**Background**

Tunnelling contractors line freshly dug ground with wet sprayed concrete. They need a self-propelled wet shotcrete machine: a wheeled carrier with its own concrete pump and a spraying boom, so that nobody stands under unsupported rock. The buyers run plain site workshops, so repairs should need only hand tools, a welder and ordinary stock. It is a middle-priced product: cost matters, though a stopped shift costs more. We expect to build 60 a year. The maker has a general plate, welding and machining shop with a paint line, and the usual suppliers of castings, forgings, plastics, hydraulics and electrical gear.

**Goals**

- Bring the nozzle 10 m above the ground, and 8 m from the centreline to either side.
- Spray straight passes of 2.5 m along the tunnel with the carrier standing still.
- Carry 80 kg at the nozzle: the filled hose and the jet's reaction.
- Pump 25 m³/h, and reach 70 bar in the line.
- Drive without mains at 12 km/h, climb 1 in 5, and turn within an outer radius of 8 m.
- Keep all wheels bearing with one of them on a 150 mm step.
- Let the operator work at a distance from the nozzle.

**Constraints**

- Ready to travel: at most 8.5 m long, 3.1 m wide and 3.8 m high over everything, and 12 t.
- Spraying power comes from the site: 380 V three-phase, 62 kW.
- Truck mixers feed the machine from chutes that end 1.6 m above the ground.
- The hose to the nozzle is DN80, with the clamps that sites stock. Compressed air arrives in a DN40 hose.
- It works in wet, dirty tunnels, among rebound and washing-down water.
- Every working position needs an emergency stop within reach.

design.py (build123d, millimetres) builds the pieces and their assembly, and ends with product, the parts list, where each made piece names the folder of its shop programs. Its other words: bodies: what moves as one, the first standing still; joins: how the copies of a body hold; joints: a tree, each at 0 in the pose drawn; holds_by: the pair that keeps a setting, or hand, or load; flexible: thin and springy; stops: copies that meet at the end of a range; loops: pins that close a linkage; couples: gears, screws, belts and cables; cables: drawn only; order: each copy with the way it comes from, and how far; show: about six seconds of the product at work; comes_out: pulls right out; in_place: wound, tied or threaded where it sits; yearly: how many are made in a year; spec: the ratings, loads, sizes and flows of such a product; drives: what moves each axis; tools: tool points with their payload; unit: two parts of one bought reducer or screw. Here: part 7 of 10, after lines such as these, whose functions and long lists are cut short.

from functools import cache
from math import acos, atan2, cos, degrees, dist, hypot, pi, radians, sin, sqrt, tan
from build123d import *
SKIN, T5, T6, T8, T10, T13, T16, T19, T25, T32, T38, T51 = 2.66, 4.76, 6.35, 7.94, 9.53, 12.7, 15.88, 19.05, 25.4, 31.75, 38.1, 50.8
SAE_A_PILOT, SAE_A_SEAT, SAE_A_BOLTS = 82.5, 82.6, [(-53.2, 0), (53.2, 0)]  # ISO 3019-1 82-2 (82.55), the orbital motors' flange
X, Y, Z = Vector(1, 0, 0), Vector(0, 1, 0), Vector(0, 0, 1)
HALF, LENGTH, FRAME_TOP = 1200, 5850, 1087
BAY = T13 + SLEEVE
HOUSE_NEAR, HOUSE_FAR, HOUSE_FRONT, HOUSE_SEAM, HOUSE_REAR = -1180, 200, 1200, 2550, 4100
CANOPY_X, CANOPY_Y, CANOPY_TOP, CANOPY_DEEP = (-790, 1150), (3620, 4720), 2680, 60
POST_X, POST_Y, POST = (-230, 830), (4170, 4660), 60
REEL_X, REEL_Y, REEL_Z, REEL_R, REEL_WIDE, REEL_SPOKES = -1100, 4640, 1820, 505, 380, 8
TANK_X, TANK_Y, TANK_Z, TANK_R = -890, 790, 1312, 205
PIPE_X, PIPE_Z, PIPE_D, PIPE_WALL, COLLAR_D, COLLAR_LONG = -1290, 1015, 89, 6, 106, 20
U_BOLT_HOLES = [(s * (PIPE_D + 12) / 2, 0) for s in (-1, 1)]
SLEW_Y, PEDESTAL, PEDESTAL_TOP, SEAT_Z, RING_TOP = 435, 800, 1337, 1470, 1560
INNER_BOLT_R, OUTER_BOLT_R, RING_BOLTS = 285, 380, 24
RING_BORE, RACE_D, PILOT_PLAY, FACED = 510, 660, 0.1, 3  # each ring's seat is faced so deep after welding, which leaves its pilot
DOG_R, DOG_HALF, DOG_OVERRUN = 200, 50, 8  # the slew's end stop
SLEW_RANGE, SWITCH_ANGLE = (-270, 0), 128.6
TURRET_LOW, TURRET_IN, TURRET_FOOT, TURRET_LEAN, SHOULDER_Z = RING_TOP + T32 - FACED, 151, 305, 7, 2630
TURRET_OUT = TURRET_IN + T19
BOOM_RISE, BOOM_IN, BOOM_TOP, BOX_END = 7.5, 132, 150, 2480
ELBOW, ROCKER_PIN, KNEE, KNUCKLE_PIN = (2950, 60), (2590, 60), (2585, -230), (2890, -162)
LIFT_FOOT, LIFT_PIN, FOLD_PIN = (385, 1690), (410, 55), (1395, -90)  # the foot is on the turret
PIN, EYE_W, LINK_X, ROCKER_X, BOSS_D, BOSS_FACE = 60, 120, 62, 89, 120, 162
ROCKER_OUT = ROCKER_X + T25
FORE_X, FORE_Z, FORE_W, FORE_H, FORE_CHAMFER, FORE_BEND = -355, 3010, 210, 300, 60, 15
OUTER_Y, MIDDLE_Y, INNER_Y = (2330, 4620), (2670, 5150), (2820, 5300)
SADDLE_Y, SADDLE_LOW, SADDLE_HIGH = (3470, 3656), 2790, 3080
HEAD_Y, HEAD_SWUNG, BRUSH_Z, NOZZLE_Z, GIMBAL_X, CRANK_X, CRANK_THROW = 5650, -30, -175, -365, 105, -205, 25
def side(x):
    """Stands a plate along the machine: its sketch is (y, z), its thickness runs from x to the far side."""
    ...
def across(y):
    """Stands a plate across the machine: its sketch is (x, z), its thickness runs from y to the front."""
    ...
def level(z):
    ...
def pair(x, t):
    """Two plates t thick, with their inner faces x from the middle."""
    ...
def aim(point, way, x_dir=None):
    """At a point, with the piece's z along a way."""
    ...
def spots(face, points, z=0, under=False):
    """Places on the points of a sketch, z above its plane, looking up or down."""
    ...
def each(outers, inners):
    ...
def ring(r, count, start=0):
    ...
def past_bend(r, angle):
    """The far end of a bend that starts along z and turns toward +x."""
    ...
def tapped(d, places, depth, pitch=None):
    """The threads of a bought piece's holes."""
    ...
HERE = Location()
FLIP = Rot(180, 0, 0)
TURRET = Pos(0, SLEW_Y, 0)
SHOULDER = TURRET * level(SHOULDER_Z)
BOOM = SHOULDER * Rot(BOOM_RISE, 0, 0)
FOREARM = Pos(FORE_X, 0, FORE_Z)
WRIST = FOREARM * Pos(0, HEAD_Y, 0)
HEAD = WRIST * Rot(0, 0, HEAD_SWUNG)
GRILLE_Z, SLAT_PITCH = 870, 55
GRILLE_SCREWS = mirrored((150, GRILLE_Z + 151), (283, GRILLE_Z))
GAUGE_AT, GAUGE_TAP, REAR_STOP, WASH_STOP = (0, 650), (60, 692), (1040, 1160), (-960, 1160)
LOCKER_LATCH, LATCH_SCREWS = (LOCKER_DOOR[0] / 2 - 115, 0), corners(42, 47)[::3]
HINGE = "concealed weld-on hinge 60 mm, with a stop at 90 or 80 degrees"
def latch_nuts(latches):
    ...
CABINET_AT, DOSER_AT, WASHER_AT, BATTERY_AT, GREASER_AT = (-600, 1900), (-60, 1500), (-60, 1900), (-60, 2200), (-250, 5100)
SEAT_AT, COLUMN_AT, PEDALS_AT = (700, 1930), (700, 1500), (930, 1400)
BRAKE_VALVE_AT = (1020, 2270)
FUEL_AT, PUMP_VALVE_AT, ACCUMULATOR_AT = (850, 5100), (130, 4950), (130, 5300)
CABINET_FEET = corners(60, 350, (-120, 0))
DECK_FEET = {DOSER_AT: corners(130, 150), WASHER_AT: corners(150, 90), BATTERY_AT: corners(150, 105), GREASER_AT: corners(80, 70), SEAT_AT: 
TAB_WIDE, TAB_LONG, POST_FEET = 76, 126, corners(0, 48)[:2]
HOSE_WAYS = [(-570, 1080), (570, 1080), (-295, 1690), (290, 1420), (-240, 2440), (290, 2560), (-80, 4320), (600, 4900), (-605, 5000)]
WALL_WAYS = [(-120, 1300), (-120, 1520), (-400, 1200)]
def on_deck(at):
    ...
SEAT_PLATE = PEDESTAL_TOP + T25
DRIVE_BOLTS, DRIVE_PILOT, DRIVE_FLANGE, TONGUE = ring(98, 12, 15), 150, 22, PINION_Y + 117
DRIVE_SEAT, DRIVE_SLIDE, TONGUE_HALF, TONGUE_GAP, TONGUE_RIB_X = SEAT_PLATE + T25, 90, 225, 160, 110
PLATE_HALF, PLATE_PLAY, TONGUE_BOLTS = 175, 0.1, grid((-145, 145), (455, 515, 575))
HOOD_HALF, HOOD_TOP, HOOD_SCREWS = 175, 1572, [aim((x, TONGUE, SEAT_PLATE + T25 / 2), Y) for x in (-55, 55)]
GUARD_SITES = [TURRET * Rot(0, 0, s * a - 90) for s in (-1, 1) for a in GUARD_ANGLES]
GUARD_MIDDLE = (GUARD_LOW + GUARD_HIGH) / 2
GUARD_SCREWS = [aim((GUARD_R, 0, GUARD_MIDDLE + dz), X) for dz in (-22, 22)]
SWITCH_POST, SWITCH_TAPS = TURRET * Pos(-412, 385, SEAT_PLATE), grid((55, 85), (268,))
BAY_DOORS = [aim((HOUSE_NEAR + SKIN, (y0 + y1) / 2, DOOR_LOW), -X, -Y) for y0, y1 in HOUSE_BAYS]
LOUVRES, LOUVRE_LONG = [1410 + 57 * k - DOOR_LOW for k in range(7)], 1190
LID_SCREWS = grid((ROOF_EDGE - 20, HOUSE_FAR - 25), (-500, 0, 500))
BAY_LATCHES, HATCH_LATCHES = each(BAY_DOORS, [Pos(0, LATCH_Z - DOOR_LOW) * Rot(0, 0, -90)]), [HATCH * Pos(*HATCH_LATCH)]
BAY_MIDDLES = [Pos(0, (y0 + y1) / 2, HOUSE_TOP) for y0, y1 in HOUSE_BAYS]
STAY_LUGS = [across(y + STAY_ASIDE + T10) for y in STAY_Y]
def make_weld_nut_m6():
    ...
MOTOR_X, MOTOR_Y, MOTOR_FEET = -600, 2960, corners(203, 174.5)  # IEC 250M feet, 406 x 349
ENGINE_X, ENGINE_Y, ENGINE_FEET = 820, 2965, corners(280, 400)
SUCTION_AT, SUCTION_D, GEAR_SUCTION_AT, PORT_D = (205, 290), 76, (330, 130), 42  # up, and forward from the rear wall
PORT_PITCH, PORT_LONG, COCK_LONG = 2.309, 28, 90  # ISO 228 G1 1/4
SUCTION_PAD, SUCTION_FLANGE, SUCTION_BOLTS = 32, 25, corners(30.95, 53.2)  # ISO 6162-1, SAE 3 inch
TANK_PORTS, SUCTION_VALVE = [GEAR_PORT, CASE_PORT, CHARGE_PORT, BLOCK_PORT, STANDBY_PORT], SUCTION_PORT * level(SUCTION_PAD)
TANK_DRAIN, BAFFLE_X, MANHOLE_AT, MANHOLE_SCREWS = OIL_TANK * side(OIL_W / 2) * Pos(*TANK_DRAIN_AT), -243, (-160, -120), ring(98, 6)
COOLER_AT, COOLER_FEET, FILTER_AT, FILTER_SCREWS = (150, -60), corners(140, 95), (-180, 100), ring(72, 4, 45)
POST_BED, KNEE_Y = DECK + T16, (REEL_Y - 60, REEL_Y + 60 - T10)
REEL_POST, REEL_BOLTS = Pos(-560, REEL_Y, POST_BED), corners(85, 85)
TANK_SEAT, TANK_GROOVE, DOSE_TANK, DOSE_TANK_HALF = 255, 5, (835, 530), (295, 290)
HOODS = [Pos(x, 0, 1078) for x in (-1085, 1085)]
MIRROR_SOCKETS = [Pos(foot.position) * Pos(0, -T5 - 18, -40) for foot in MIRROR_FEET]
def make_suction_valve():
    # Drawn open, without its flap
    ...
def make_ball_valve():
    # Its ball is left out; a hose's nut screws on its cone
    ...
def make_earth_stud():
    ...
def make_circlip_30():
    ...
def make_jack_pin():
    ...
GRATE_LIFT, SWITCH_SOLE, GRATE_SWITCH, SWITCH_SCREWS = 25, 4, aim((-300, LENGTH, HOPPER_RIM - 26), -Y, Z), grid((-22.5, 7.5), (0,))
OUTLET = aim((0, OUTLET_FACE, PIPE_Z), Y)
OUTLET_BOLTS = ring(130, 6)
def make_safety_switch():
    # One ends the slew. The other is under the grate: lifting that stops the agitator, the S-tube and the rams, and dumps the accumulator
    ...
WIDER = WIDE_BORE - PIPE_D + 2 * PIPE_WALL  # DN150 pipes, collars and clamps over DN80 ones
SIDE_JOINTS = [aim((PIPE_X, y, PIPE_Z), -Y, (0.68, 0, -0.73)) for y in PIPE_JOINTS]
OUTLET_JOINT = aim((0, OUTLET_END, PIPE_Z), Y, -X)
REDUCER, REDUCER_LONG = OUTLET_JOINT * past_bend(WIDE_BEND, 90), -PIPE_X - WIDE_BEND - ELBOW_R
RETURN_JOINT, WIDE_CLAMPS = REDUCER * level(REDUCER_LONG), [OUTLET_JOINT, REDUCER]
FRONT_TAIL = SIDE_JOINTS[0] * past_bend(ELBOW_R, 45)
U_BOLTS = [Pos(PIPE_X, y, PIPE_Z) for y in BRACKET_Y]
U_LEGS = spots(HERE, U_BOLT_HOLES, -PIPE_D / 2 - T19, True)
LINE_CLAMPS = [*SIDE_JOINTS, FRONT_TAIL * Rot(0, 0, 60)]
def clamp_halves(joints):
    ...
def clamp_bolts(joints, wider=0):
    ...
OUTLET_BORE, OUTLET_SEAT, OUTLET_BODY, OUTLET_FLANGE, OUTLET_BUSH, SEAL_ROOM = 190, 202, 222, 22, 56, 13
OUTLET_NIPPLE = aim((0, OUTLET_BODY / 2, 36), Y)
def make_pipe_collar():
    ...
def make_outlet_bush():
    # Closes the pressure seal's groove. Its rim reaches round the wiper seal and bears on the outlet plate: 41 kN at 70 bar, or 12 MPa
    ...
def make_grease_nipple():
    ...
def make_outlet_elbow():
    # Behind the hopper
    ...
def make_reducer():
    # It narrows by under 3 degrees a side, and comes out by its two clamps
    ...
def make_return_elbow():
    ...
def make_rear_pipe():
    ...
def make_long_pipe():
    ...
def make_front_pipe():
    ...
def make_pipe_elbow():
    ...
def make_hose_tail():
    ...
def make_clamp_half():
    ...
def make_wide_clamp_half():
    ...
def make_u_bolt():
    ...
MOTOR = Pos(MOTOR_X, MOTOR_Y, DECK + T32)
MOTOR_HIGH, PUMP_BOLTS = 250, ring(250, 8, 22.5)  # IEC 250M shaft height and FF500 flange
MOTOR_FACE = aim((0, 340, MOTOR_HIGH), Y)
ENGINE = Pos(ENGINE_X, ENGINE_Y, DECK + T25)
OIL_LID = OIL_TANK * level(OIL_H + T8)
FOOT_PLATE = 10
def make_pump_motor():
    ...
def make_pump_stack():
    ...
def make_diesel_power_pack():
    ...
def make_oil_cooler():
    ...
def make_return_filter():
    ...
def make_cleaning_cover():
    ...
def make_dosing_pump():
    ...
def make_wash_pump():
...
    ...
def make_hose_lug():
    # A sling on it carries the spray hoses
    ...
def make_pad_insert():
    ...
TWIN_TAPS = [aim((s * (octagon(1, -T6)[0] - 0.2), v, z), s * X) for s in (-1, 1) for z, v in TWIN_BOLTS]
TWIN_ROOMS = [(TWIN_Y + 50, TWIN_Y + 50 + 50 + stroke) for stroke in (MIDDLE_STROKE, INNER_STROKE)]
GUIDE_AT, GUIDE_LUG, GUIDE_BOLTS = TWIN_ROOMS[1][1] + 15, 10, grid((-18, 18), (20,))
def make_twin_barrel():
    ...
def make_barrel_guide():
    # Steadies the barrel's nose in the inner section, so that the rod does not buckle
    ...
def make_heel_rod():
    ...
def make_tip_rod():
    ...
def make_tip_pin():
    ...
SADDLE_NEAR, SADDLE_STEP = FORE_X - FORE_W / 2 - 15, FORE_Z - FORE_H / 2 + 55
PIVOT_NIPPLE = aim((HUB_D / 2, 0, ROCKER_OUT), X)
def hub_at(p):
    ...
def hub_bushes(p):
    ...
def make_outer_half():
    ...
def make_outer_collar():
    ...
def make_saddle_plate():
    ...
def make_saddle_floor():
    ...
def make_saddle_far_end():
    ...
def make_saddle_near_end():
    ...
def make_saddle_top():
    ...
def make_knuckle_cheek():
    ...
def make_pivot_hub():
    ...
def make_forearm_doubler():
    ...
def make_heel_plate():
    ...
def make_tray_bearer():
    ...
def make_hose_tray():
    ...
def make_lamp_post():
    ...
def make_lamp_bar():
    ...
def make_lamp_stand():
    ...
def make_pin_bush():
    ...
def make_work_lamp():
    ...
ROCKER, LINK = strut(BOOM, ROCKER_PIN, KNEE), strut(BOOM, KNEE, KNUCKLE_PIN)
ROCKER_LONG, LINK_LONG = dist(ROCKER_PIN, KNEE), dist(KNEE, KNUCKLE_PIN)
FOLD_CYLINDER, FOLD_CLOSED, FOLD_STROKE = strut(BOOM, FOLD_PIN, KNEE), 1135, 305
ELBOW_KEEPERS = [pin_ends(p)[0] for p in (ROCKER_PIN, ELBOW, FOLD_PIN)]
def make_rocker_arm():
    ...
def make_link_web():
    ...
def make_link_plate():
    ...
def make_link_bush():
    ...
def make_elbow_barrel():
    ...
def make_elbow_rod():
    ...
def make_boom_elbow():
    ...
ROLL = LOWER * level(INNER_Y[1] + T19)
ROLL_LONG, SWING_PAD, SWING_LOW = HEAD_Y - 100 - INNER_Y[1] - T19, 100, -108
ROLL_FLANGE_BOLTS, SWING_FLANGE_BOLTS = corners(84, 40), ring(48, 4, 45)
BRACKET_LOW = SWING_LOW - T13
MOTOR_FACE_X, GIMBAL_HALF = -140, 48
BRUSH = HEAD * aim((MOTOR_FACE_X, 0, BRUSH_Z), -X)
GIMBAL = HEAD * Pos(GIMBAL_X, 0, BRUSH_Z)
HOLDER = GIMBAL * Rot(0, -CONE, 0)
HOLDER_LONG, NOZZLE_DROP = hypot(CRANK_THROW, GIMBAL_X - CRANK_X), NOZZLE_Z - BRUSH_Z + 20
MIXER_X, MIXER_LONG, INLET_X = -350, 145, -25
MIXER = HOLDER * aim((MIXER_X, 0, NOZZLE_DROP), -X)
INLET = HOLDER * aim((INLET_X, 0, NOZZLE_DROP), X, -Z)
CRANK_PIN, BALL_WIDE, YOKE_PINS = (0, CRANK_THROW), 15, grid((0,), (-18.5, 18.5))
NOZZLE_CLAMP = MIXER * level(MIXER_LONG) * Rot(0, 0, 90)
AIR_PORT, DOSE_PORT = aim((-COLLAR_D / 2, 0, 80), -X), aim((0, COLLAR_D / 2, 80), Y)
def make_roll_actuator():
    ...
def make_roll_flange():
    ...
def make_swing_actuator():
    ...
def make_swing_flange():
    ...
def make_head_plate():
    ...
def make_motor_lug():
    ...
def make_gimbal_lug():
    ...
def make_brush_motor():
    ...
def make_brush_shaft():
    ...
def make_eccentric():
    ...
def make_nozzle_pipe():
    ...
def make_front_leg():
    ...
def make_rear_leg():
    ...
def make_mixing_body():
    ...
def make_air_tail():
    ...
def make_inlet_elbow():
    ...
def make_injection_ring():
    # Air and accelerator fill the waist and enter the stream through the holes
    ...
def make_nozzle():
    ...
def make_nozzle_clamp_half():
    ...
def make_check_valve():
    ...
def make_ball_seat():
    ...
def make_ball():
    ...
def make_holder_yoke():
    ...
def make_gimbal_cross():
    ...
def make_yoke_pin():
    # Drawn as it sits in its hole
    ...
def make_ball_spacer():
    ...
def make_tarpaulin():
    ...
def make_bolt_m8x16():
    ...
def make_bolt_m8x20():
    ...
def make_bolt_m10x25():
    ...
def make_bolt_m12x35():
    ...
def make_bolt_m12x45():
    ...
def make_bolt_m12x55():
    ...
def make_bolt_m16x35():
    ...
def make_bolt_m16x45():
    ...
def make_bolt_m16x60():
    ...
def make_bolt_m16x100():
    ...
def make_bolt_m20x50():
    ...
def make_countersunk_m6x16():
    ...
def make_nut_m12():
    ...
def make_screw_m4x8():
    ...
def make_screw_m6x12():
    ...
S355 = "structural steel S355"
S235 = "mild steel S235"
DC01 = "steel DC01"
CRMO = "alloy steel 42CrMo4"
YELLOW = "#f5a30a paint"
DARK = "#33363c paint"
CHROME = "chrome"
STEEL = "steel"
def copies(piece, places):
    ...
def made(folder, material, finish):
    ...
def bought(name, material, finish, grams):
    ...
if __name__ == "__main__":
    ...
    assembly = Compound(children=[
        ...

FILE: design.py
        OUTLET * make_outlet_bush(),  # Outlet bush-1
        OUTLET * OUTLET_NIPPLE * make_grease_nipple(),  # Grease nipple-3
        *copies(make_bolt_m16x45(), spots(OUTLET, OUTLET_BOLTS, OUTLET_FLANGE)),  # Bolt M16x45
        OUTLET_JOINT * make_outlet_elbow(),  # Outlet elbow-1
        REDUCER * make_reducer(),  # Reducer-1
        RETURN_JOINT * make_return_elbow(),  # Return elbow-1
        SIDE_JOINTS[3] * make_rear_pipe(),  # Rear pipe-1
        *copies(make_pipe_collar(), [SIDE_JOINTS[3], SIDE_JOINTS[2] * FLIP]),  # Pipe collar
        SIDE_JOINTS[2] * make_long_pipe(),  # Long pipe-1
        *copies(make_pipe_collar(), [SIDE_JOINTS[2], SIDE_JOINTS[1] * FLIP]),  # Pipe collar
        SIDE_JOINTS[1] * make_front_pipe(),  # Front pipe-1
        *copies(make_pipe_collar(), [SIDE_JOINTS[1], SIDE_JOINTS[0] * FLIP]),  # Pipe collar
        SIDE_JOINTS[0] * make_pipe_elbow(),  # Pipe elbow-1
        FRONT_TAIL * make_hose_tail(),  # Hose tail-1
        *copies(make_clamp_half(), clamp_halves(LINE_CLAMPS)),  # Clamp half
        *copies(make_bolt_m12x55(), clamp_bolts(LINE_CLAMPS)),  # Bolt M12x55
        *copies(make_nut_m12(), clamp_bolts(each(LINE_CLAMPS, [FLIP]))),  # Nut M12
        *copies(make_u_bolt(), U_BOLTS),  # U-bolt
        *copies(make_nut_m12(), each(U_BOLTS, spots(HERE, U_BOLT_HOLES, -PIPE_D / 2 - T6, True))),  # Nut M12
        *copies(make_clamp_half(), clamp_halves([RETURN_JOINT])),  # Clamp half
        *copies(make_bolt_m12x55(), clamp_bolts([RETURN_JOINT])),  # Bolt M12x55
        *copies(make_nut_m12(), clamp_bolts([RETURN_JOINT * FLIP])),  # Nut M12
        *copies(make_wide_clamp_half(), clamp_halves(WIDE_CLAMPS)),  # Wide clamp half
        *copies(make_bolt_m12x55(), clamp_bolts(WIDE_CLAMPS, WIDER)),  # Bolt M12x55
        *copies(make_nut_m12(), clamp_bolts(each(WIDE_CLAMPS, [FLIP]), WIDER)),  # Nut M12
        MOTOR * make_pump_motor(),  # Pump motor-1
        *copies(make_bolt_m20x50(), spots(MOTOR, MOTOR_FEET, 30)),  # Bolt M20x50
        MOTOR * MOTOR_FACE * make_pump_stack(),  # Pump stack-1
        *copies(make_bolt_m16x35(), spots(MOTOR * MOTOR_FACE, PUMP_BOLTS, 18)),  # Bolt M16x35
        ENGINE * make_diesel_power_pack(),  # Diesel power pack-1
        *copies(make_bolt_m16x45(), spots(ENGINE, ENGINE_FEET, 22)),  # Bolt M16x45
        OIL_LID * Pos(*COOLER_AT) * make_oil_cooler(),  # Oil cooler-1
        OIL_LID * Pos(*FILTER_AT) * make_return_filter(),  # Return filter-1
        OIL_LID * Pos(*MANHOLE_AT) * make_cleaning_cover(),  # Cleaning cover-1
        TANK_DRAIN * level(PORT_LONG) * make_ball_valve(),  # Ball valve-2
        SUCTION_VALVE * make_suction_valve(),  # Suction valve-1
        *copies(make_bolt_m16x45(), spots(SUCTION_VALVE, SUCTION_BOLTS, SUCTION_FLANGE)),  # Bolt M16x45
        *copies(make_ball_valve(), each(TANK_PORTS, [level(PORT_LONG)])),  # Ball valve
        *copies(make_bolt_m8x20(), spots(OIL_LID * Pos(*COOLER_AT), COOLER_FEET, FOOT_PLATE) + spots(OIL_LID * Pos(*FILTER_AT), FILTER_SCREWS, FOOT_PLATE) + spots(OIL_LID * Pos(*MANHOLE_AT), MANHOLE_SCREWS, FOOT_PLATE)),  # Bolt M8x20
        on_deck(DOSER_AT) * make_dosing_pump(),  # Dosing pump-1
        on_deck(WASHER_AT) * make_wash_pump(),  # Wash pump-1
        on_deck(BATTERY_AT) * make_battery(),  # Battery-1
        on_deck(GREASER_AT) * make_grease_pump(),  # Grease pump-1
        on_deck(FUEL_AT) * make_fuel_tank(),  # Fuel tank-1
        on_deck(PUMP_VALVE_AT) * make_pump_valve_block(),  # Pump valve block-1
        on_deck(ACCUMULATOR_AT) * make_accumulator(),  # Accumulator-1
        on_deck(SEAT_AT) * make_seat(),  # Seat-1
        on_deck(COLUMN_AT) * make_steering_column(),  # Steering column-1
        on_deck(PEDALS_AT) * make_pedal_unit(),  # Pedal unit-1
        on_deck(BRAKE_VALVE_AT) * make_brake_valve_block(),  # Brake valve block-1
        *copies(make_bolt_m8x20(), [place for at, feet in DECK_FEET.items() if at != CABINET_AT for place in spots(on_deck(at), feet, FOOT_PLATE)]),  # Bolt M8x20
        CABINET * make_cabinet_shell(),  # Cabinet shell-1
        *copies(make_cabinet_side(), [CABINET * across(y) for y in (-CABINET_W / 2, CABINET_W / 2 + SKIN)]),  # Cabinet side
        CABINET_FRONT * level(-T8) * make_cabinet_frame(),  # Cabinet frame-1
        *copies(make_earth_stud(), EARTH_STUDS),  # Earth stud
        CABINET * aim((-T5, 0, ENTRY_Z), X) * make_entry_plate(),  # Entry plate-1
        on_panel("isolator") * make_isolator(),  # Isolator-1
        on_panel("breaker") * make_breaker(),  # Breaker-1
        on_panel("starter") * make_motor_starter(),  # Motor starter-1
        on_panel("supply") * make_power_supply(),  # Power supply-1
        on_panel("plc") * make_controller(),  # Controller-1
        on_panel("relay") * make_safety_relay(),  # Safety relay-1
        on_panel("radio") * make_radio_receiver(),  # Radio receiver-1
        on_panel("strip") * make_terminal_strip(),  # Terminal strip-1
        *copies(make_screw_m6x12(), spots(BACK_PANEL, [p for name in GEAR for p in ears(name)], 4)),  # Screw M6x12
        *copies(make_board_spacer(), spots(BACK_PANEL * Pos(*BOARD_AT), BOARD_HOLES)),  # Board spacer
        BOARD * make_valve_driver_board(),  # Valve driver board-1
        *copies(make_screw_m4x8(), spots(BOARD, BOARD_HOLES, BOARD_T)),  # Screw M4x8
        *copies(make_bolt_m8x16(), spots(CABINET, CABINET_FEET, T5)),  # Bolt M8x16
        *copies(make_stop_button(), STOP_BUTTONS),  # Stop button
        WASH_COUPLING * make_wash_coupling(),  # Wash coupling-1
        *copies(make_selector_switch(), DASH_SWITCHES),  # Selector switch
        *copies(make_button_nut(), [button * level(-wall) * FLIP for button, wall in zip([*STOP_BUTTONS, WASH_COUPLING, *DASH_SWITCHES], (T5, SKIN, T13, SKIN, T13, T5, T5))]),  # Button nut
        *copies(make_deck_trim(), spots(HERE, HOSE_WAYS, FRAME_TOP)),  # Deck trim
        *copies(make_wall_trim(), spots(across(HOUSE_REAR), WALL_WAYS)),  # Wall trim
        COVER * make_cabinet_cover(),  # Cabinet cover-1
        COVER * Pos(330, 200, 0) * FLIP * make_earth_stud(),  # Earth stud-6
        COVER * level(-GASKET) * make_cover_gasket(),  # Cover gasket-1
        COVER_FITTINGS[0] * make_isolator_handle(),  # Isolator handle-1
        COVER_FITTINGS[1] * make_operator_panel(),  # Operator panel-1
        AERIAL * make_aerial(),  # Aerial-1
        *copies(make_button_nut(), each([*COVER_FITTINGS, AERIAL], [level(-SKIN) * FLIP])),  # Button nut
        COVER * Pos(*PANEL_STOP, SKIN) * make_stop_button(),  # Stop button-5
        COVER * Pos(*PANEL_STOP) * FLIP * make_button_nut(),  # Button nut-11
        WASH_BUTTON * make_stop_button(),  # Stop button-6
        WASH_BUTTON * level(-T13) * FLIP * make_button_nut(),  # Button nut-12
        *copies(make_screw_m6x12(), spots(COVER, COVER_SCREWS, SKIN)),  # Screw M6x12
        BAY_DOORS[0] * make_cabinet_door(),  # Cabinet door-1
        DOOR_RIBS[0] * make_door_rib(),  # Door rib-1
        STAY_LUGS[0] * make_stay_lug(),  # Stay lug-1
        *copies(make_weld_nut_m6(), latch_nuts(BAY_LATCHES[:1])),  # Weld nut M6
        BAY_DOORS[1] * make_louvred_door(),  # Louvred door-1
        *copies(make_door_louvre(), [BAY_DOORS[1] * aim((0, v - 10, 0), -X, Z) for v in LOUVRES]),  # Door louvre
        DOOR_RIBS[1] * make_door_rib(),  # Door rib-2
        STAY_LUGS[1] * make_stay_lug(),  # Stay lug-2
        *copies(make_weld_nut_m6(), latch_nuts(BAY_LATCHES[1:])),  # Weld nut M6
        STAY_BALLS[0][0] * make_ball_stud(),  # Ball stud-1
        STAY_BALLS[1][0] * make_ball_stud(),  # Ball stud-2
        STAYS[0] * make_stay_barrel(),  # Stay barrel-1
        STAYS[0] * level(STAY_LONG - STAY_CLOSED) * make_stay_rod(),  # Stay rod-1
        STAY_BALLS[0][1] * make_ball_stud(),  # Ball stud-3
        STAY_BALLS[1][1] * make_ball_stud(),  # Ball stud-4
        STAYS[1] * make_stay_barrel(),  # Stay barrel-2
        STAYS[1] * level(STAY_LONG - STAY_CLOSED) * make_stay_rod(),  # Stay rod-2
        BAY_MIDDLES[0] * make_cabinet_bay_lid(),  # Cabinet bay lid-1
        BAY_MIDDLES[1] * make_motor_bay_lid(),  # Motor bay lid-1
        *copies(make_screw_m6x12(), each(BAY_MIDDLES, spots(HERE, LID_SCREWS, SKIN))),  # Screw M6x12
        *copies(make_paddle_latch(), LATCHES),  # Paddle latch
        *copies(make_latch_bolt(), LATCHES),  # Latch bolt
        *copies(make_screw_m6x12(), each(LATCHES, spots(HERE, LATCH_SCREWS, SKIN + 2))),  # Screw M6x12
        side(CANOPY_X[0]) * make_canopy_roof(),  # Canopy roof-1
        *copies(make_canopy_rib(), [aim((x, CANOPY_Y[0] + 6, CANOPY_UNDER - 25), Y) for x in (CANOPY_X[0] + POST / 2, *POST_X, sum(POST_X) / 2, CANOPY_X[1] - POST / 2)]),  # Canopy rib
        *copies(make_canopy_post(), each(POSTS, [level(T8)])),  # Canopy post
        *copies(make_tab_plate(), each(POSTS, [Rot(0, 0, 90)])),  # Tab plate
        *copies(make_bolt_m8x16(), each(POSTS, spots(Rot(0, 0, 90), POST_FEET, T8))),  # Bolt M8x16
        REEL * level(REEL_WIDE + SPOKE / 2) * make_reel_back_disc(),  # Reel back disc-1
        REEL * level(-SPOKE / 2) * make_reel_drum(),  # Reel drum-1
        REEL_COVER * make_reel_disc(),  # Reel disc-1
        REEL_COVER * make_reel_handle(),  # Reel handle-1
        *copies(make_screw_m6x12(), spots(REEL_COVER, ring(DISC_SCREW_R, REEL_SPOKES), under=True)),  # Screw M6x12
        *copies(make_reel_spoke(), [REEL * Rot(0, 0, 360 * k / REEL_SPOKES) * aim((DRUM_R, 0, z), X, facing) for z, facing in ((0, -Z), (REEL_WIDE, Z)) for k in range(REEL_SPOKES)]),  # Reel spoke
        *copies(make_reel_rim(), [REEL, REEL * level(REEL_WIDE)]),  # Reel rim
        REEL * level(SPOKE / 2) * make_mains_cable(),  # Mains cable-1
        REEL_DRIVE * make_reel_drive(),  # Reel drive-1
        REEL_DRIVE * make_reel_hub(),  # Reel hub-1
        *copies(make_bolt_m10x25(), spots(REEL_DRIVE, REEL_HUB_BOLTS, 14)),  # Bolt M10x25
        *copies(make_bolt_m12x35(), spots(REEL_POST, REEL_BOLTS, REEL_Z - 95 - POST_BED)),  # Bolt M12x35
        GRILLE * make_grille_frame(),  # Grille frame-1
        *copies(make_grille_slat(), [aim((0, -SKIN, GRILLE_Z + k * SLAT_PITCH), -X, -Y) for k in range(-2, 3)]),  # Grille slat
        *copies(make_screw_m6x12(), spots(GRILLE, GRILLE_SCREWS, SKIN)),  # Screw M6x12
        AIR_CORNERS[0] * make_air_elbow(),  # Air elbow-1
        AIR_CORNERS[0] * past_bend(AIR_BEND, 90) * make_air_coupling(),  # Air coupling-1
        AIR_CORNERS[1] * FLIP * make_air_return_pipe(),  # Air return pipe-1
        AIR_CORNERS[1] * make_air_elbow(),  # Air elbow-2
        AIR_CORNERS[2] * FLIP * make_air_return_pipe(),  # Air return pipe-2
        AIR_CORNERS[2] * make_air_elbow(),  # Air elbow-3
        AIR_CORNERS[2] * past_bend(AIR_BEND, 90) * make_air_coupling(),  # Air coupling-2
        AIR_VALVE * make_air_valve(),  # Air valve-1
        GRILLE * Pos(*GAUGE_AT) * make_air_gauge(),  # Air gauge-1
        *copies(make_head_lamp(), each(HOODS, [Pos(0, -60, -SKIN) * FLIP])),  # Head lamp
        *copies(make_bolt_m8x16(), each(HOODS, [Pos(0, -60, 0)])),  # Bolt M8x16
        *copies(make_mirror_arm(), MIRROR_ARMS),  # Mirror arm
        *copies(make_bolt_m8x16(), each(MIRROR_SOCKETS, [aim((0, -MIRROR_ROD / 2 - 16, 50), -Y)])),  # Bolt M8x16
        *copies(make_mirror(), [arm * Pos(*MIRROR_PATH[-1]) * Rot(0, 0, a) for arm, a in zip(MIRROR_ARMS, (150, 52))]),  # Mirror
        aim((TANK_X, TANK_Y, TANK_Z), Y) * make_water_tank(),  # Water tank-1
        Pos(TANK_X, TANK_Y, TANK_Z + TANK_R + 6) * make_water_tank_cap(),  # Water tank cap-1
        on_deck(DOSE_TANK) * make_accelerator_tank(),  # Accelerator tank-1
        on_deck((770, 400)) * level(450) * make_accelerator_tank_cap(),  # Accelerator tank cap-1
        TURRET * level(SEAT_PLATE) * make_drive_plate(),  # Drive plate-1

        *copies(make_bolt_m20x50(), spots(TURRET, TONGUE_BOLTS, DRIVE_SEAT)),  # Bolt M20x50
        SLEW_DRIVE * make_slew_drive(),  # Slew drive-1
        SLEW_DRIVE * make_slew_pinion(),  # Slew pinion-1
        *copies(make_bolt_m16x45(), spots(SLEW_DRIVE, DRIVE_BOLTS, DRIVE_SEAT + DRIVE_FLANGE)),  # Bolt M16x45
        TURRET * make_slew_inner_ring(),  # Slew inner ring-1
        TURRET * make_slew_gear_ring(),  # Slew gear ring-1
        *copies(make_bolt_m16x100(), spots(TURRET, ring(INNER_BOLT_R, RING_BOLTS), INNER_TOP)),  # Bolt M16x100
        *copies(make_ring_guard(), [TURRET * level(GUARD_MIDDLE) * flip * Rot(0, 0, -90) for flip in (HERE, Rot(0, 180, 0))]),  # Ring guard
        *copies(make_screw_m6x12(), each(GUARD_SITES, GUARD_SCREWS)),  # Screw M6x12
        TURRET * make_pinion_guard(),  # Pinion guard-1
        *copies(make_screw_m6x12(), each([TURRET], each(HOOD_SCREWS, [level(SKIN)]))),  # Screw M6x12
        SWITCH_POST * across(-T8) * Pos(77.5, 268, 0) * make_safety_switch(),  # Safety switch-2
        *copies(make_screw_m6x12(), spots(SWITCH_POST * across(-T8), SWITCH_TAPS, SWITCH_SOLE)),  # Screw M6x12
        TURRET * level(RING_TOP - FACED) * make_turret_base(),  # Turret base-1
        *copies(make_turret_side(), each([TURRET], pair(TURRET_IN, T19))),  # Turret side
        TURRET * across(180) * make_turret_back(),  # Turret back-1
        TURRET_FRONT * level(-T13) * make_turret_front(),  # Turret front-1
        *copies(make_buttress_gusset(), each(TURRET_SIDES, [Pos(TURRET_OUT, 0, TURRET_LOW) * across(y) for y in (T10 - BUTTRESS_HALF, BUTTRESS_HALF)])),  # Buttress gusset
        *copies(make_buttress(), each(TURRET_SIDES, [Pos(TURRET_OUT + BUTTRESS_OUT, 0, TURRET_LOW) * Rot(0, -BUTTRESS_LEAN, 0) * side(0)])),  # Buttress
        *copies(make_shoulder_boss(), [SHOULDER_END, SHOULDER * aim((SHOULDER_FACE, 0, 0), X, -Y)]),  # Shoulder boss
        *copies(make_lift_lug(), each([TURRET], pair(ROCKER_X, T25))),  # Lift lug
        *copies(make_slew_flag(), [TURRET * Rot(0, 0, SWITCH_ANGLE + end) * across(T25 / 2) for end in (-SLEW_RANGE[0], -SLEW_RANGE[1])]),  # Slew flag
        TURRET * side(DOG_R) * make_slew_dog(),  # Slew dog-1
        *copies(make_shelf_bracket(), each([TURRET], pair(70, T32))),  # Shelf bracket
        VALVE_BANK * level(-T10) * make_valve_shelf(),  # Valve shelf-1
        *copies(make_bolt_m16x60(), spots(TURRET, ring(OUTER_BOLT_R, RING_BOLTS, 7.5), TURRET_LOW)),  # Bolt M16x60
        VALVE_BANK * make_valve_bank(),  # Valve bank-1
        *copies(make_valve_fitting(), each([VALVE_BANK], VALVE_PORTS)),  # Valve fitting
        *copies(make_bolt_m8x20(), spots(VALVE_BANK, VALVE_BOLTS, 12)),  # Bolt M8x20
        TURRET_FRONT * Pos(0, JUNCTION_UP, 0) * make_junction_box(),  # Junction box-1
        *copies(make_screw_m6x12(), spots(TURRET_FRONT * Pos(0, JUNCTION_UP, 0), JUNCTION_SCREWS, 3)),  # Screw M6x12
        LIFT_CYLINDER * make_lift_barrel(),  # Lift barrel-1
        LIFT_CYLINDER * level(dist(LIFT_FOOT, LIFT_TOP) - LIFT_CLOSED) * make_lift_rod(),  # Lift rod-1
        LIFT_CYLINDER * HOLDING_PAD * make_holding_valve(),  # Holding valve-1
        *copies(make_bolt_m8x20(), spots(LIFT_CYLINDER * HOLDING_PAD, HOLDING_BOLTS, 8)),  # Bolt M8x20
        link_pin_parts(TURRET, LIFT_FOOT)[0] * make_link_pin(),  # Link pin-1
        *copies(make_circlip_60(), link_pin_parts(TURRET, LIFT_FOOT)[1]),  # Circlip 60
        BOOM * side(0) * make_boom_hub(),  # Boom hub-1
        *copies(make_boom_side(), each([BOOM], pair(BOOM_IN, T8))),  # Boom side
        *copies(make_nose_plate(), each([BOOM], pair(NOSE_IN, T16))),  # Nose plate
        BOOM * side(-BOOM_IN) * make_boom_belly(),  # Boom belly-1
        BOOM * level(BOOM_TOP) * make_boom_top(),  # Boom top-1
        BOOM * level(BOOM_TOP) * make_nose_cover(),  # Nose cover-1
        *copies(make_boom_doubler(), each([BOOM], pair(BOOM_OUT, T13))),  # Boom doubler
        *copies(make_fold_cheek(), each([BOOM], pair(76, T16))),  # Fold cheek
        *copies(make_cylinder_boss(), each(pin_ends(LIFT_PIN) + pin_ends(FOLD_PIN), [level(LINK_X - BOSS_FACE)])),  # Cylinder boss
        *copies(make_stay_block(), [BOOM * Pos(x, LIFT_PIN[0] + T25 / 2, LIFT_PIN[1] + BOSS_D / 2) * across(0) for x in (-BOOM_IN, LINK_X + 2)]),  # Stay block
        *copies(make_nose_boss(), each(pin_ends(ROCKER_PIN) + pin_ends(ELBOW), [level(NOSE_IN - BOSS_FACE)])),  # Nose boss
        *copies(make_oil_pipe_clamp(), [BOOM * level(BOOM_TOP + T10) * across(y) for y in (770, 1320, 1950)]),  # Oil pipe clamp
        *copies(make_oil_pipe(), [BOOM * aim((x, OIL_PIPE_Y[0] + k % 2 * OIL_PIPE_STAGGER, BOOM_TOP + T10 + z), Y) for k, (x, z) in enumerate(OIL_PIPES)]),  # Oil pipe
        *copies(make_boom_pipe_bracket(), each(BOOM_U_BOLTS, [level(-PIPE_D / 2 - T19)])),  # Boom pipe bracket
        BOOM_JOINTS[1] * FLIP * make_boom_pipe(),  # Boom pipe-1
        *copies(make_pipe_collar(), each(BOOM_JOINTS, [FLIP])),  # Pipe collar
        *copies(make_u_bolt(), BOOM_U_BOLTS),  # U-bolt
        *copies(make_nut_m12(), each(BOOM_U_BOLTS, U_LEGS)),  # Nut M12
        *copies(make_shoulder_bush(), [BOOM * aim((s * (HUB_END - BUSH_LONG), 0, 0), s * X) for s in (-1, 1)]),  # Shoulder bush
        BOOM * side(0) * HUB_NIPPLE * make_grease_nipple(),  # Grease nipple-4
        SHOULDER_END * make_shoulder_pin(),  # Shoulder pin-1
        SHOULDER_END * make_shoulder_keeper(),  # Shoulder keeper-1
        *copies(make_bolt_m10x25(), spots(SHOULDER_END, SHOULDER_KEEPER_BOLTS, T13)),  # Bolt M10x25
        pin_ends(LIFT_PIN)[0] * make_boom_pin(),  # Boom pin-1
        pin_ends(LIFT_PIN)[0] * make_pin_keeper(),  # Pin keeper-1
        *copies(make_bolt_m8x20(), spots(pin_ends(LIFT_PIN)[0], KEEPER_BOLTS, T8)),  # Bolt M8x20
        *copies(make_inner_half(), HALVES),  # Inner half
        LOWER * level(INNER_Y[1]) * make_tip_flange(),  # Tip flange-1
        FOREARM * across(INNER_Y[1] + T13) * make_hose_bulkhead(),  # Hose bulkhead-1
        *copies(make_slide_pad(), tail_pads(2)),  # Slide pad
        *copies(make_countersunk_m6x16(), each(tail_pads(2), spots(HERE, TAIL_SCREWS, T13 - 3.03))),  # Countersunk M6x16
        *copies(make_middle_half(), HALVES),  # Middle half
        *copies(make_middle_tail(), HALVES),  # Middle tail
        *copies(make_middle_collar(), [LOWER * level(y) for y in (MOUTHS[1] - 70 - T16, MOUTHS[1] + 70)]),  # Middle collar
        HOSE_LUGS[1] * make_hose_lug(),  # Hose lug-1
        *copies(make_slide_pad(), tail_pads(1)),  # Slide pad
        *copies(make_countersunk_m6x16(), each(tail_pads(1), spots(HERE, TAIL_SCREWS, T13 - 3.03))),  # Countersunk M6x16
        *copies(make_slide_pad(), mouth_pads(1)),  # Slide pad
        *copies(make_pad_insert(), each(mouth_pads(1), spots(HERE, PAD_SCREWS, T13))),  # Pad insert
        *copies(make_bolt_m8x16(), each(mouth_pads(1), spots(HERE, PAD_SCREWS, T13 + T6))),  # Bolt M8x16
        FOREARM * aim((0, 0, 0), Y) * make_twin_barrel(),  # Twin barrel-1
        FOREARM * aim((0, GUIDE_AT, 0), Y) * make_barrel_guide(),  # Barrel guide-1
        *copies(make_bolt_m8x20(), spots(FOREARM * aim((0, GUIDE_AT, 0), Y), GUIDE_BOLTS, -GUIDE_LUG, True)),  # Bolt M8x20
        FOREARM * aim((0, TWIN_ROOMS[0][1], -TWIN_Z), -Y) * make_heel_rod(),  # Heel rod-1
        FOREARM * aim((0, TWIN_ROOMS[1][0], TWIN_Z), Y) * make_tip_rod(),  # Tip rod-1
        forearm_pin(2, TIP_PIN, TWIN_Z) * make_tip_pin(),  # Tip pin-1
        forearm_pin(2, TIP_PIN, TWIN_Z) * level(2 * octagon(2)[0] + 0.35) * make_circlip_30(),  # Circlip 30-11
        *copies(make_bolt_m10x25(), each([FOREARM * aim((0, 0, 0), Y)], each(TWIN_TAPS, [level(T6 + 0.2)]))),  # Bolt M10x25
        *copies(make_outer_half(), HALVES),  # Outer half
        *copies(make_outer_collar(), [LOWER * level(y) for y in (MOUTHS[0] - 70 - T16, MOUTHS[0] + 70)]),  # Outer collar
        *copies(make_saddle_plate(), [across(SADDLE_Y[0] + T16), across(SADDLE_Y[1])]),  # Saddle plate
        HOSE_LUGS[0] * make_hose_lug(),  # Hose lug-2
        level(SADDLE_LOW - T13) * make_saddle_floor(),  # Saddle floor-1
        side(ROCKER_OUT - T10) * make_saddle_far_end(),  # Saddle far end-1
        side(SADDLE_NEAR) * make_saddle_near_end(),  # Saddle near end-1
        level(SADDLE_HIGH) * make_saddle_top(),  # Saddle top-1
        *copies(make_knuckle_cheek(), pair(ROCKER_X, T25)),  # Knuckle cheek
        hub_at(ELBOW) * make_pivot_hub(),  # Pivot hub-1
        FOREARM * side(-FORE_W / 2 - T6) * make_forearm_doubler(),  # Forearm doubler-1
        FOREARM * aim((-FORE_W / 2 - SKIN, HEEL_PIN, 0), X) * make_heel_plate(),  # Heel plate-1
        *copies(make_tray_bearer(), [FOREARM * level(FORE_H / 2) * across(y) for y in (3180, 3800)]),  # Tray bearer
        FOREARM * level(FORE_H / 2 + TRAY_LIFT) * across(TRAY_Y[1]) * make_hose_tray(),  # Hose tray-1
        LAMP_POST * make_lamp_post(),  # Lamp post-1
        LAMP_POST * level(LAMP_RISE + T5) * side(-125) * make_lamp_bar(),  # Lamp bar-1
        LAMP_STAND * side(0) * make_lamp_stand(),  # Lamp stand-1
        *copies(make_pin_bush(), hub_bushes(ELBOW)),  # Pin bush
        hub_at(ELBOW) * PIVOT_NIPPLE * make_grease_nipple(),  # Grease nipple-5
        forearm_pin(0, HEEL_PIN, -TWIN_Z) * level(-SKIN) * make_jack_pin(),  # Jack pin-5
        forearm_pin(0, HEEL_PIN, -TWIN_Z) * level(BAY - SKIN + 0.35) * make_circlip_30(),  # Circlip 30-12
        *copies(make_slide_pad(), mouth_pads(0)),  # Slide pad
        *copies(make_pad_insert(), each(mouth_pads(0), spots(HERE, PAD_SCREWS, T13))),  # Pad insert
        *copies(make_pad_insert(), spots(FOREARM * aim((0, GUIDE_AT, 0), Y), GUIDE_BOLTS, 0, True)),  # Pad insert
        *copies(make_bolt_m8x16(), each(mouth_pads(0), spots(HERE, PAD_SCREWS, T13 + T6))),  # Bolt M8x16
        *copies(make_work_lamp(), WORK_LAMPS),  # Work lamp
        *copies(make_bolt_m8x20(), each(WORK_LAMPS, [level(-T5) * FLIP])),  # Bolt M8x20
        hub_at(ROCKER_PIN) * make_pivot_hub(),  # Pivot hub-2
        *copies(make_rocker_arm(), each([ROCKER], pair(ROCKER_X, T25))),  # Rocker arm
        *copies(make_pin_bush(), hub_bushes(ROCKER_PIN)),  # Pin bush
        hub_at(ROCKER_PIN) * PIVOT_NIPPLE * make_grease_nipple(),  # Grease nipple-6
        LINK * Pos(0, T16 / 2, LINK_LONG / 2) * across(0) * make_link_web(),  # Link web-1
        *copies(make_link_plate(), each([LINK], pair(LINK_X, T25))),  # Link plate
        *copies(make_link_bush(), [LINK * Pos(0, 0, z) * aim((s * LINK_X, 0, 0), s * X) for z in (0, LINK_LONG) for s in (-1, 1)]),  # Link bush
        *copies(make_grease_nipple(), [LINK * aim((s * (LINK_X + T25 / 2), 52, z), Y) for z in (0, LINK_LONG) for s in (-1, 1)]),  # Grease nipple
        FOLD_CYLINDER * make_elbow_barrel(),  # Elbow barrel-1
        FOLD_CYLINDER * level(dist(FOLD_PIN, KNEE) - FOLD_CLOSED) * make_elbow_rod(),  # Elbow rod-1
        *copies(make_boom_pin(), ELBOW_KEEPERS),  # Boom pin
        *copies(make_pin_keeper(), ELBOW_KEEPERS),  # Pin keeper
        *copies(make_bolt_m8x20(), each(ELBOW_KEEPERS, spots(HERE, KEEPER_BOLTS, T8))),  # Bolt M8x20
        link_pin_parts(BOOM, KNEE)[0] * make_link_pin(),  # Link pin-2
        link_pin_parts(BOOM, KNUCKLE_PIN)[0] * make_link_pin(),  # Link pin-3
        *copies(make_circlip_60(), link_pin_parts(BOOM, KNEE)[1]),  # Circlip 60
        *copies(make_circlip_60(), link_pin_parts(BOOM, KNUCKLE_PIN)[1]),  # Circlip 60
        BOOM_JOINTS[0] * make_boom_elbow(),  # Boom elbow-1
        *copies(make_hose_tail(), BOOM_TAILS),  # Hose tail
        *copies(make_clamp_half(), clamp_halves(BOOM_CLAMPS)),  # Clamp half
        *copies(make_bolt_m12x55(), clamp_bolts(BOOM_CLAMPS)),  # Bolt M12x55
        *copies(make_nut_m12(), clamp_bolts(each(BOOM_CLAMPS, [FLIP]))),  # Nut M12
        ROLL * make_roll_actuator(),  # Roll actuator-1
        ROLL * make_roll_flange(),  # Roll flange-1
        *copies(make_bolt_m12x35(), spots(ROLL, ROLL_BOLTS, ROLL_FOOT)),  # Bolt M12x35
        WRIST * make_swing_actuator(),  # Swing actuator-1
        HEAD * make_swing_flange(),  # Swing flange-1
        *copies(make_bolt_m10x25(), spots(WRIST * aim((0, 14 - SWING_PAD, 0), Y), ROLL_FLANGE_BOLTS)),  # Bolt M10x25
        HEAD * level(BRACKET_LOW) * make_head_plate(),  # Head plate-1
        HEAD * side(MOTOR_FACE_X - T13) * make_motor_lug(),  # Motor lug-1
        HEAD * side(GIMBAL_X + GIMBAL_HALF) * make_gimbal_lug(),  # Gimbal lug-1
        *copies(make_bolt_m10x25(), spots(HEAD, SWING_FLANGE_BOLTS, BRACKET_LOW, True)),  # Bolt M10x25
        BRUSH * make_brush_motor(),  # Brush motor-1
        BRUSH * make_brush_shaft(),  # Brush shaft-1
        *copies(make_bolt_m12x35(), spots(BRUSH, SAE_A_BOLTS, -22, True)),  # Bolt M12x35
        BRUSH * level(MOTOR_FACE_X - CRANK_X - 15 - T25) * Rot(0, 0, -90) * make_eccentric(),  # Eccentric-1
        BRUSH * aim((12.49 + 20, 0, MOTOR_FACE_X - CRANK_X - 15 - T25 / 2), X) * make_bolt_m8x20(),  # Bolt M8x20-84
        MIXER * FLIP * make_nozzle_pipe(),  # Nozzle pipe-1
        HOLDER * side(-HOLDER_LONG - T13 / 2) * make_front_leg(),  # Front leg-1
        HOLDER * side(-GIMBAL_HALF - T13) * make_rear_leg(),  # Rear leg-1
        MIXER * make_mixing_body(),  # Mixing body-1
        MIXER * AIR_PORT * make_air_tail(),  # Air tail-1
        INLET * make_inlet_elbow(),  # Inlet elbow-1
        MIXER * level(MIXER_LONG - 95) * make_injection_ring(),  # Injection ring-1
        MIXER * level(MIXER_LONG - 25) * make_nozzle(),  # Nozzle-1
        *copies(make_nozzle_clamp_half(), clamp_halves([NOZZLE_CLAMP])),  # Nozzle clamp half
        *copies(make_bolt_m12x55(), clamp_bolts([NOZZLE_CLAMP])),  # Bolt M12x55
        *copies(make_nut_m12(), clamp_bolts([NOZZLE_CLAMP * FLIP])),  # Nut M12
        MIXER * DOSE_PORT * make_check_valve(),  # Check valve-1
        HOLDER * aim((-HOLDER_LONG, 0, 0), -X) * make_ball_seat(),  # Ball seat-1
        BRUSH * Pos(*CRANK_PIN, MOTOR_FACE_X - CRANK_X) * make_ball(),  # Ball-1
        HOLDER * aim((0, 0, 0), X, Z) * make_holder_yoke(),  # Holder yoke-1
        HOLDER * make_gimbal_cross(),  # Gimbal cross-1
        GIMBAL * aim((0, 0, 0), -X, Y) * make_holder_yoke(),  # Holder yoke-2
        *copies(make_yoke_pin(), spots(HOLDER * aim((-GIMBAL_HALF - T13, 0, 0), -X, Z), YOKE_PINS)),  # Yoke pin
        HOLDER * aim((-GIMBAL_HALF - T13, 0, 0), -X) * make_bolt_m16x35(),  # Bolt M16x35-19
        BRUSH * Pos(*CRANK_PIN, MOTOR_FACE_X - CRANK_X - 15) * make_ball_spacer(),  # Ball spacer-1
        *copies(make_yoke_pin(), spots(GIMBAL * aim((GIMBAL_HALF + T13, 0, 0), X), YOKE_PINS)),  # Yoke pin
        GIMBAL * aim((GIMBAL_HALF + T13, 0, 0), X) * make_bolt_m16x35(),  # Bolt M16x35-20
        BRUSH * Pos(*CRANK_PIN, MOTOR_FACE_X - CRANK_X + BALL_WIDE / 2) * make_bolt_m12x45(),  # Bolt M12x45-7
        SHOULDER * make_tarpaulin(),  # Tarpaulin-1
    ])

product = {
    "name": "Self-propelled wet shotcrete machine",
    "yearly": 60,
    "pieces": {
        "Rail": made("rail", S355, YELLOW),
        "Cross member": made("cross_member", S355, YELLOW),
        "Front plate": made("front_plate", S355, YELLOW),
        "Rear plate": made("rear_plate", S355, YELLOW),
        "Outrigger sleeve": made("outrigger_sleeve", S355, YELLOW),
        "Sleeve collar": made("sleeve_collar", S355, YELLOW),
        "Sleeve cap": made("sleeve_cap", S355, YELLOW),
        "Bulkhead": made("bulkhead", S355, YELLOW),
        "Sill": made("sill", S355, YELLOW),
        "Deck bearer": made("deck_bearer", S355, YELLOW),
        "Axle stool": made("axle_stool", S355, YELLOW),
        "Axle seat": made("axle_seat", S355, YELLOW),
        "Hanger cheek": made("hanger_cheek", S355, YELLOW),
        "Gearbox bearer": made("gearbox_bearer", S355, YELLOW),
        "Front cheek": made("front_cheek", DC01, YELLOW),
        "Front skirt": made("front_skirt", DC01, YELLOW),
        "Rear skirt": made("rear_skirt", DC01, YELLOW),
        "Rear cheek": made("rear_cheek", DC01, YELLOW),
        "Locker keeper": made("locker_keeper", S235, YELLOW),
        "Hinge frame leaf": bought(HINGE, "steel", YELLOW, 300),
        "Hinge door leaf": bought(HINGE, "steel", YELLOW, 80),
        "Locker door": made("locker_door", DC01, YELLOW),
        "Locker tub": made("locker_tub", DC01, DARK),
        "Locker floor": made("locker_floor", DC01, DARK),
        "Front deck": made("front_deck", S235, YELLOW),
        "Rear deck": made("rear_deck", S235, YELLOW),
        "Cab deck": made("cab_deck", S235, YELLOW),
        "Engine deck": made("engine_deck", S235, YELLOW),
        "Tank deck": made("tank_deck", S235, YELLOW),
        "Pedestal wall": made("pedestal_wall", S355, YELLOW),
        "Pedestal top": made("pedestal_top", S355, YELLOW),
        "Knee plate": made("knee_plate", S355, YELLOW),
        "Pedestal tube": made("pedestal_tube", S355, YELLOW),
        "Ring seat": made("ring_seat", S355, YELLOW),
        "Guard bracket": made("guard_bracket", S235, YELLOW),
        "Switch bracket": made("switch_bracket", S235, YELLOW),
        "Housing front": made("housing_front", DC01, YELLOW),
        "Hatch frame": made("hatch_frame", DC01, YELLOW),
        "Cabinet bay shell": made("cabinet_bay_shell", DC01, YELLOW),
        "Motor bay shell": made("motor_bay_shell", DC01, YELLOW),
        "Housing rear": made("housing_rear", DC01, YELLOW),
        "Hatch keeper": made("hatch_keeper", S235, YELLOW),
        "Stay foot": made("stay_foot", S235, YELLOW),
        "Hatch frame leaf": bought(HINGE, "steel", YELLOW, 300),
        "Hatch": made("hatch", DC01, YELLOW),
        "Front louvre": made("front_louvre", DC01, DARK),
        "Cabinet bay wall": made("cabinet_bay_wall", DC01, YELLOW),
        "Motor bay wall": made("motor_bay_wall", DC01, YELLOW),
        "Weld nut M6": bought("round-base weld nut M6", "steel", STEEL, 6) | {"threads": tapped(6, [level(6)], 6)},
        "Cab front": made("cab_front", DC01, YELLOW),
        "Dash": made("dash", S235, YELLOW),
        "Front pillar": made("front_pillar", S235, YELLOW),
        "Rear pillar": made("rear_pillar", S235, YELLOW),
        "Cab roof": made("cab_roof", DC01, YELLOW),
        "Roof cheek": made("roof_cheek", DC01, YELLOW),
        "Cab back": made("cab_back", DC01, YELLOW),
        "Grab handle": made("grab_handle", S235, YELLOW),
        "Cab step": made("cab_step", S235, YELLOW),
        "Step stringer": made("step_stringer", S355, YELLOW),
        "Motor bed": made("motor_bed", S355, YELLOW),
        "Engine bed": made("engine_bed", S355, YELLOW),
        "Oil tank shell": made("oil_tank_shell", S235, YELLOW),
        "Suction port": made("suction_port", S235, YELLOW),
        "Tank baffle": made("tank_baffle", S235, STEEL),
        "Oil tank side": made("oil_tank_side", S235, YELLOW),
        "Oil tank end": made("oil_tank_end", S235, YELLOW),
        "Weld socket": bought("weld socket G1 1/4", "steel", YELLOW, 240) | {"threads": tapped(PORT_D, [level(PORT_LONG)], PORT_LONG, PORT_PITCH)},
        "Oil tank lid": made("oil_tank_lid", S235, YELLOW),
        "Post plate": made("post_plate", S355, YELLOW),
        "Rest post": made("rest_post", S355, YELLOW),
        "Rest cradle": made("rest_cradle", S235, YELLOW),
        "Rest rib": made("rest_rib", S355, YELLOW),
        "Reel post": made("reel_post", S355, YELLOW),
        "Guide post": made("guide_post", S235, YELLOW),
        "Guide bar": made("guide_bar", S235, YELLOW),
        "Guide brace": made("guide_brace", S235, YELLOW),
        "Swing lug": made("swing_lug", S355, YELLOW),
        "Tank cradle": made("tank_cradle", S235, YELLOW),
        "Bracket stay": made("bracket_stay", S355, YELLOW),
        "Pipe bracket": made("pipe_bracket", S235, YELLOW),
        "Rear step": made("rear_step", S235, YELLOW),
        "Step cheek": made("step_cheek", S235, YELLOW),
        "Lamp hood": made("lamp_hood", DC01, YELLOW),
        "Manifold bracket": made("manifold_bracket", S235, YELLOW),
        "Air manifold": made("air_manifold", S235, YELLOW),
        "Manifold sleeve": made("manifold_sleeve", S235, YELLOW),
        "Earth stud": bought("weld stud M8 with two nuts and a crimped cable lug", "steel", STEEL, 30),
        "Mirror socket": made("mirror_socket", S235, YELLOW),
        "Mirror foot": made("mirror_foot", S235, YELLOW),
        "Outrigger foot": made("outrigger_foot", S355, DARK),
        "Foot lug": made("foot_lug", S355, DARK),
        "Outrigger leg": made("outrigger_leg", S355, DARK),
        "Jack barrel": bought("hydraulic cylinder 80/50 x 420 with lock valve, 200 bar", "steel", DARK, 17000),
        "Jack rod": bought("hydraulic cylinder 80/50 x 420 with lock valve, 200 bar", "steel", CHROME, 12000),
        "Foot pin": made("foot_pin", CRMO, DARK),
